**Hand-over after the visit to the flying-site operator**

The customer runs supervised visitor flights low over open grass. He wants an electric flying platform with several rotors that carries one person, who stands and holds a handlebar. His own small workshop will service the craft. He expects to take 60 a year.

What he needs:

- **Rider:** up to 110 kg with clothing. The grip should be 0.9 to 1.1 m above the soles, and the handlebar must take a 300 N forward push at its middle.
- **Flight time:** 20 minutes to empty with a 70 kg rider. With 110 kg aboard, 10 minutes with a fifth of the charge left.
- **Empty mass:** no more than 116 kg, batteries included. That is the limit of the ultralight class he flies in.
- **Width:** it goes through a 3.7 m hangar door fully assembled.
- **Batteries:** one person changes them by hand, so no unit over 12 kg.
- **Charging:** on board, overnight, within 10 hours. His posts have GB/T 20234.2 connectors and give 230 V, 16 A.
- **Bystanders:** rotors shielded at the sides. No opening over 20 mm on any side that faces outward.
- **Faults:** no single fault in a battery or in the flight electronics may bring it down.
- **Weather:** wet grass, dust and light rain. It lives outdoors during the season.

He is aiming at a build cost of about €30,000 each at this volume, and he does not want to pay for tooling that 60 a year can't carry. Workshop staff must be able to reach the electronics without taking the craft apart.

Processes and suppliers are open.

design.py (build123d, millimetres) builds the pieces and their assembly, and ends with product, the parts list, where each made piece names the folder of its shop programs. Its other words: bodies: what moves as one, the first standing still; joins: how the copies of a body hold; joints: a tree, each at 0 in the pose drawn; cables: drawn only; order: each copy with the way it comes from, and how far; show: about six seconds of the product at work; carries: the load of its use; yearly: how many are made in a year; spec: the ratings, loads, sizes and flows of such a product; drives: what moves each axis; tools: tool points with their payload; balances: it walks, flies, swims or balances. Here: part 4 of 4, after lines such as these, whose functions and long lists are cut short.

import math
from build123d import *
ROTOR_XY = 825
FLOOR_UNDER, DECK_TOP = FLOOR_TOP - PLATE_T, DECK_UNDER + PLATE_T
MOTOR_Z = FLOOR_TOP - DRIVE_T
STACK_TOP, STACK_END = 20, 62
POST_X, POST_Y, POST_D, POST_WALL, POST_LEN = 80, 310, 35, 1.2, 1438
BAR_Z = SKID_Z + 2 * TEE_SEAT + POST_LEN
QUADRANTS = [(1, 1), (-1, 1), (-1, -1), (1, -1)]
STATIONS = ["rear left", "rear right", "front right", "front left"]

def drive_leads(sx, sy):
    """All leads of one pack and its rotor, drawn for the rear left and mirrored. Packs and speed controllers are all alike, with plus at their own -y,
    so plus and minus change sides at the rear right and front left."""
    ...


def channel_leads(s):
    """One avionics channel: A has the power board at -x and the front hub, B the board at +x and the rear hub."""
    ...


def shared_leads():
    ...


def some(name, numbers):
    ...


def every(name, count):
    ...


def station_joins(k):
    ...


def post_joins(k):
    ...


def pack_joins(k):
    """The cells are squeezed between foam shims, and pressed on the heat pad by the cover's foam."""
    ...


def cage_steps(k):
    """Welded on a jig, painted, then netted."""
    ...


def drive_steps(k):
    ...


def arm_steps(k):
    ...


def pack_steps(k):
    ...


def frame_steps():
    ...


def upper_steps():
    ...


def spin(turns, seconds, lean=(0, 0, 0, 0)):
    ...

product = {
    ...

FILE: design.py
    "joins": [*(join for k in range(4) for join in (*station_joins(k), *post_joins(k), *pack_joins(k))),
              *([mat, "Deck plate-1", "glue"] for mat in every("Foot mat", 2)),
              *([nut, f"Side panel-{n // 3 % 2 + 1}", "press"] for n, nut in enumerate(every("Panel nut", 12))),  # all pressed nuts and standoffs clinch in the sheet
              *([nut, "Deck plate-1", "press"] for nut in every("Hatch nut", 12) + every("Flange nut", 8)),
              *([nut, "Inlet hatch-1", "press"] for nut in some("Hatch nut", range(13, 17))), *([nut, "Floor plate-1", "press"] for nut in some("Flange nut", range(9, 17))),
              *([nut, f"Bulkhead-{2 - n // 6 % 2}", "press"] for n, nut in enumerate(every("Bulkhead nut", 24))), *([nut, "Battery tray-1", "press"] for nut in every("Pack nut", 8)),
              *([grommet, f"Bulkhead-{n // 3 + 1}", "snap"] for n, grommet in enumerate(every("Bulkhead grommet", 6))), ["Deck grommet-1", "Deck plate-1", "snap"],
              *([lens, "Front cover-1", "glue"] for lens in every("Lamp lens", 2)),  # bedded in silicone, which is cut to change a lamp
              ["Lid vent-1", "Box lid-1", "snap"],
              *([cap, ("Handlebar-1", "Back bar-1", "Skid tube-1", "Skid tube-2")[n // 2], "press"] for n, cap in enumerate(every("End cap", 8))),
              *([half, "Handlebar-1", "clamp"] for half in ("Thumb control-1", "Console with stop button-1", *every("Control cap", 3))),
              *([grommet, "Handlebar-1", "snap"] for grommet in every("Bar grommet", 2)), ["Post grommet-1", "Post-3", "snap"], ["Post grommet-2", "Post-4", "snap"],
              *([standoff, "Floor plate-1", "press"] for standoff in every("Board standoff", 16)),
              *([standoff, "Avionics box-1", "press"] for standoff in every("Box standoff", 8)),
              *([grommet, "Box lid-1", "snap"] for grommet in every("Lid grommet", 2))],
    "joints": [{"name": f"{name} rotor", "type": "hinge", "on": "frame", "moves": f"{name} propeller", "at": [sx * ROTOR_XY, sy * ROTOR_XY, MOTOR_Z - STACK_END / 2], "axis": [0, 0, sx * sy]}
               for name, (sx, sy) in zip(STATIONS, QUADRANTS)],
    # At 43 rpm/V an ampere gives 0.222 N m: 51 N m at the winding's lasting 230 A, 66 at 300 A. Hover with full load asks 570 N of each rotor:
    # 37 N m at 2450 rpm, and 41 with the rider on one foot. 51 N m gives 790 N, 1.4 times the weight; 3000 rpm gives 870 N.
    "drives": [{"joint": f"{name} rotor", "by": [f"Motor stator-{k + 1}", f"Rotor magnets-{k + 1}"], "rated": 51, "peak": 66, "speed": 3000 * 6, "brake": False} for k, name in enumerate(STATIONS)],
    "tools": [{"on": "Deck plate-1", "at": [0, 0, DECK_TOP], "payload_kg": 110}],
    "balances": True,
    "carries": [{"on": every("Foot mat", 2), "newtons": 1080}],
    # Drive bus: 88.8 V (100.8 V full), 510 A in hover and 1240 A at peak. Each pack feeds it through its 250 A fuse and monitor, 35 mm2 leads, plug, socket
    #   and a contactor in the plus lead (350 A each). Bus bars and two tie cables join all four, so they drain alike and three can land the craft (170 A each).
    #   The contactors close only on packs within 0.5 V of each other; in flight a monitor warns and does not cut off.
    #   Each speed controller draws from the bus through its own 250 A fuse and 35 mm2 leads in the arm (310 A for seconds at peak); three 25 mm2 phase leads
    #   reach the winding. The motors have no brake and no encoder: each controller reads the rotor's angle from back-EMF.
    # Auxiliary rails: four of 88.8 V, 7.5 A, fused in each pack and led by its thin lead and the plug's auxiliary pins, with the monitor's bus.
    #   They feed the two converters (front packs) and take the charge.
    # Avionics rails: two of 12 V, 3 A, channels A and B, either of which flies the craft alone. Each has its own converter, fuse from the backup battery,
    #   pole of the key, power board, flight control board, bus hub and CAN bus; a link lead puts each flight control board on the other's bus too.
    #   While its channel is armed, a MOSFET bridges the key. The flight control board has a fuse and plug of its own, and so has every port of a hub.
    #   Both hubs reach all four speed controllers, and each has two pack monitors, a satellite receiver and a radio; A also has radar, camera and
    #   rangefinder, and B the charger. Both channels feed the console, which shows charge, time left and faults, sounds the warnings and reads the stick.
    # Stop circuits: two of 12 V, 1.1 A. Each runs through one pole of the stop button and its channel's arming MOSFET to one green lamp and, through a fuse
    #   and a diode each, to all four contactor coils. Either channel holds them; the stop button opens both, and so cuts every pack off the bus.
    # Charging: 230 V, 7 A: inlet, on-board charger, one fused two-core lead to each pack's socket. The inlet's earth has its own stud in the floor plate.
    # On the power boards and hubs each pin count serves one kind of lead: 2 the key, 3 the coils, 4 a load with 12 V and CAN, 6 a source, 8 the avionics trunk
    #   (flight control board, console, link and hub feed). Pins that a lead does not need stay empty, and their cavities are plugged.
    # Each lead to a board ends in the latched plug that suits its keyed socket, a sealed one outside the avionics box; these plugs are not drawn
    "cables": [*(cable for quadrant in QUADRANTS for cable in drive_leads(*quadrant)), *channel_leads(-1), *channel_leads(1), *shared_leads()],
    "order": [*(step for k in range(4) for step in (cage_steps(k), *drive_steps(k), *arm_steps(k), *pack_steps(k))), *frame_steps(), *upper_steps()],
    "show": [{"light": True, "seconds": 0.5}, spin(0.5, 1), spin(3, 1.5), spin(6, 1.5, (1, 1, 0, 0)), spin(10, 1.5, (1.5, 0.5, 0.5, -0.5))],
    "spec": {"grams": 114000,
             "run_hours": 0.33,
             "size": [3270, 3270, 1510], "volts": 88.8, "watts": 45000, "rpm": 2450, "use": "outdoor vehicle",
             "loads": [{"on": "Handlebar-1", "newtons": 300, "way": [0, -1, 0], "at": [0, -POST_Y, BAR_Z]},
                       *({"on": f"Motor base-{k + 1}", "newtons": 900, "way": [0, 0, 1]} for k in range(4))]},
}
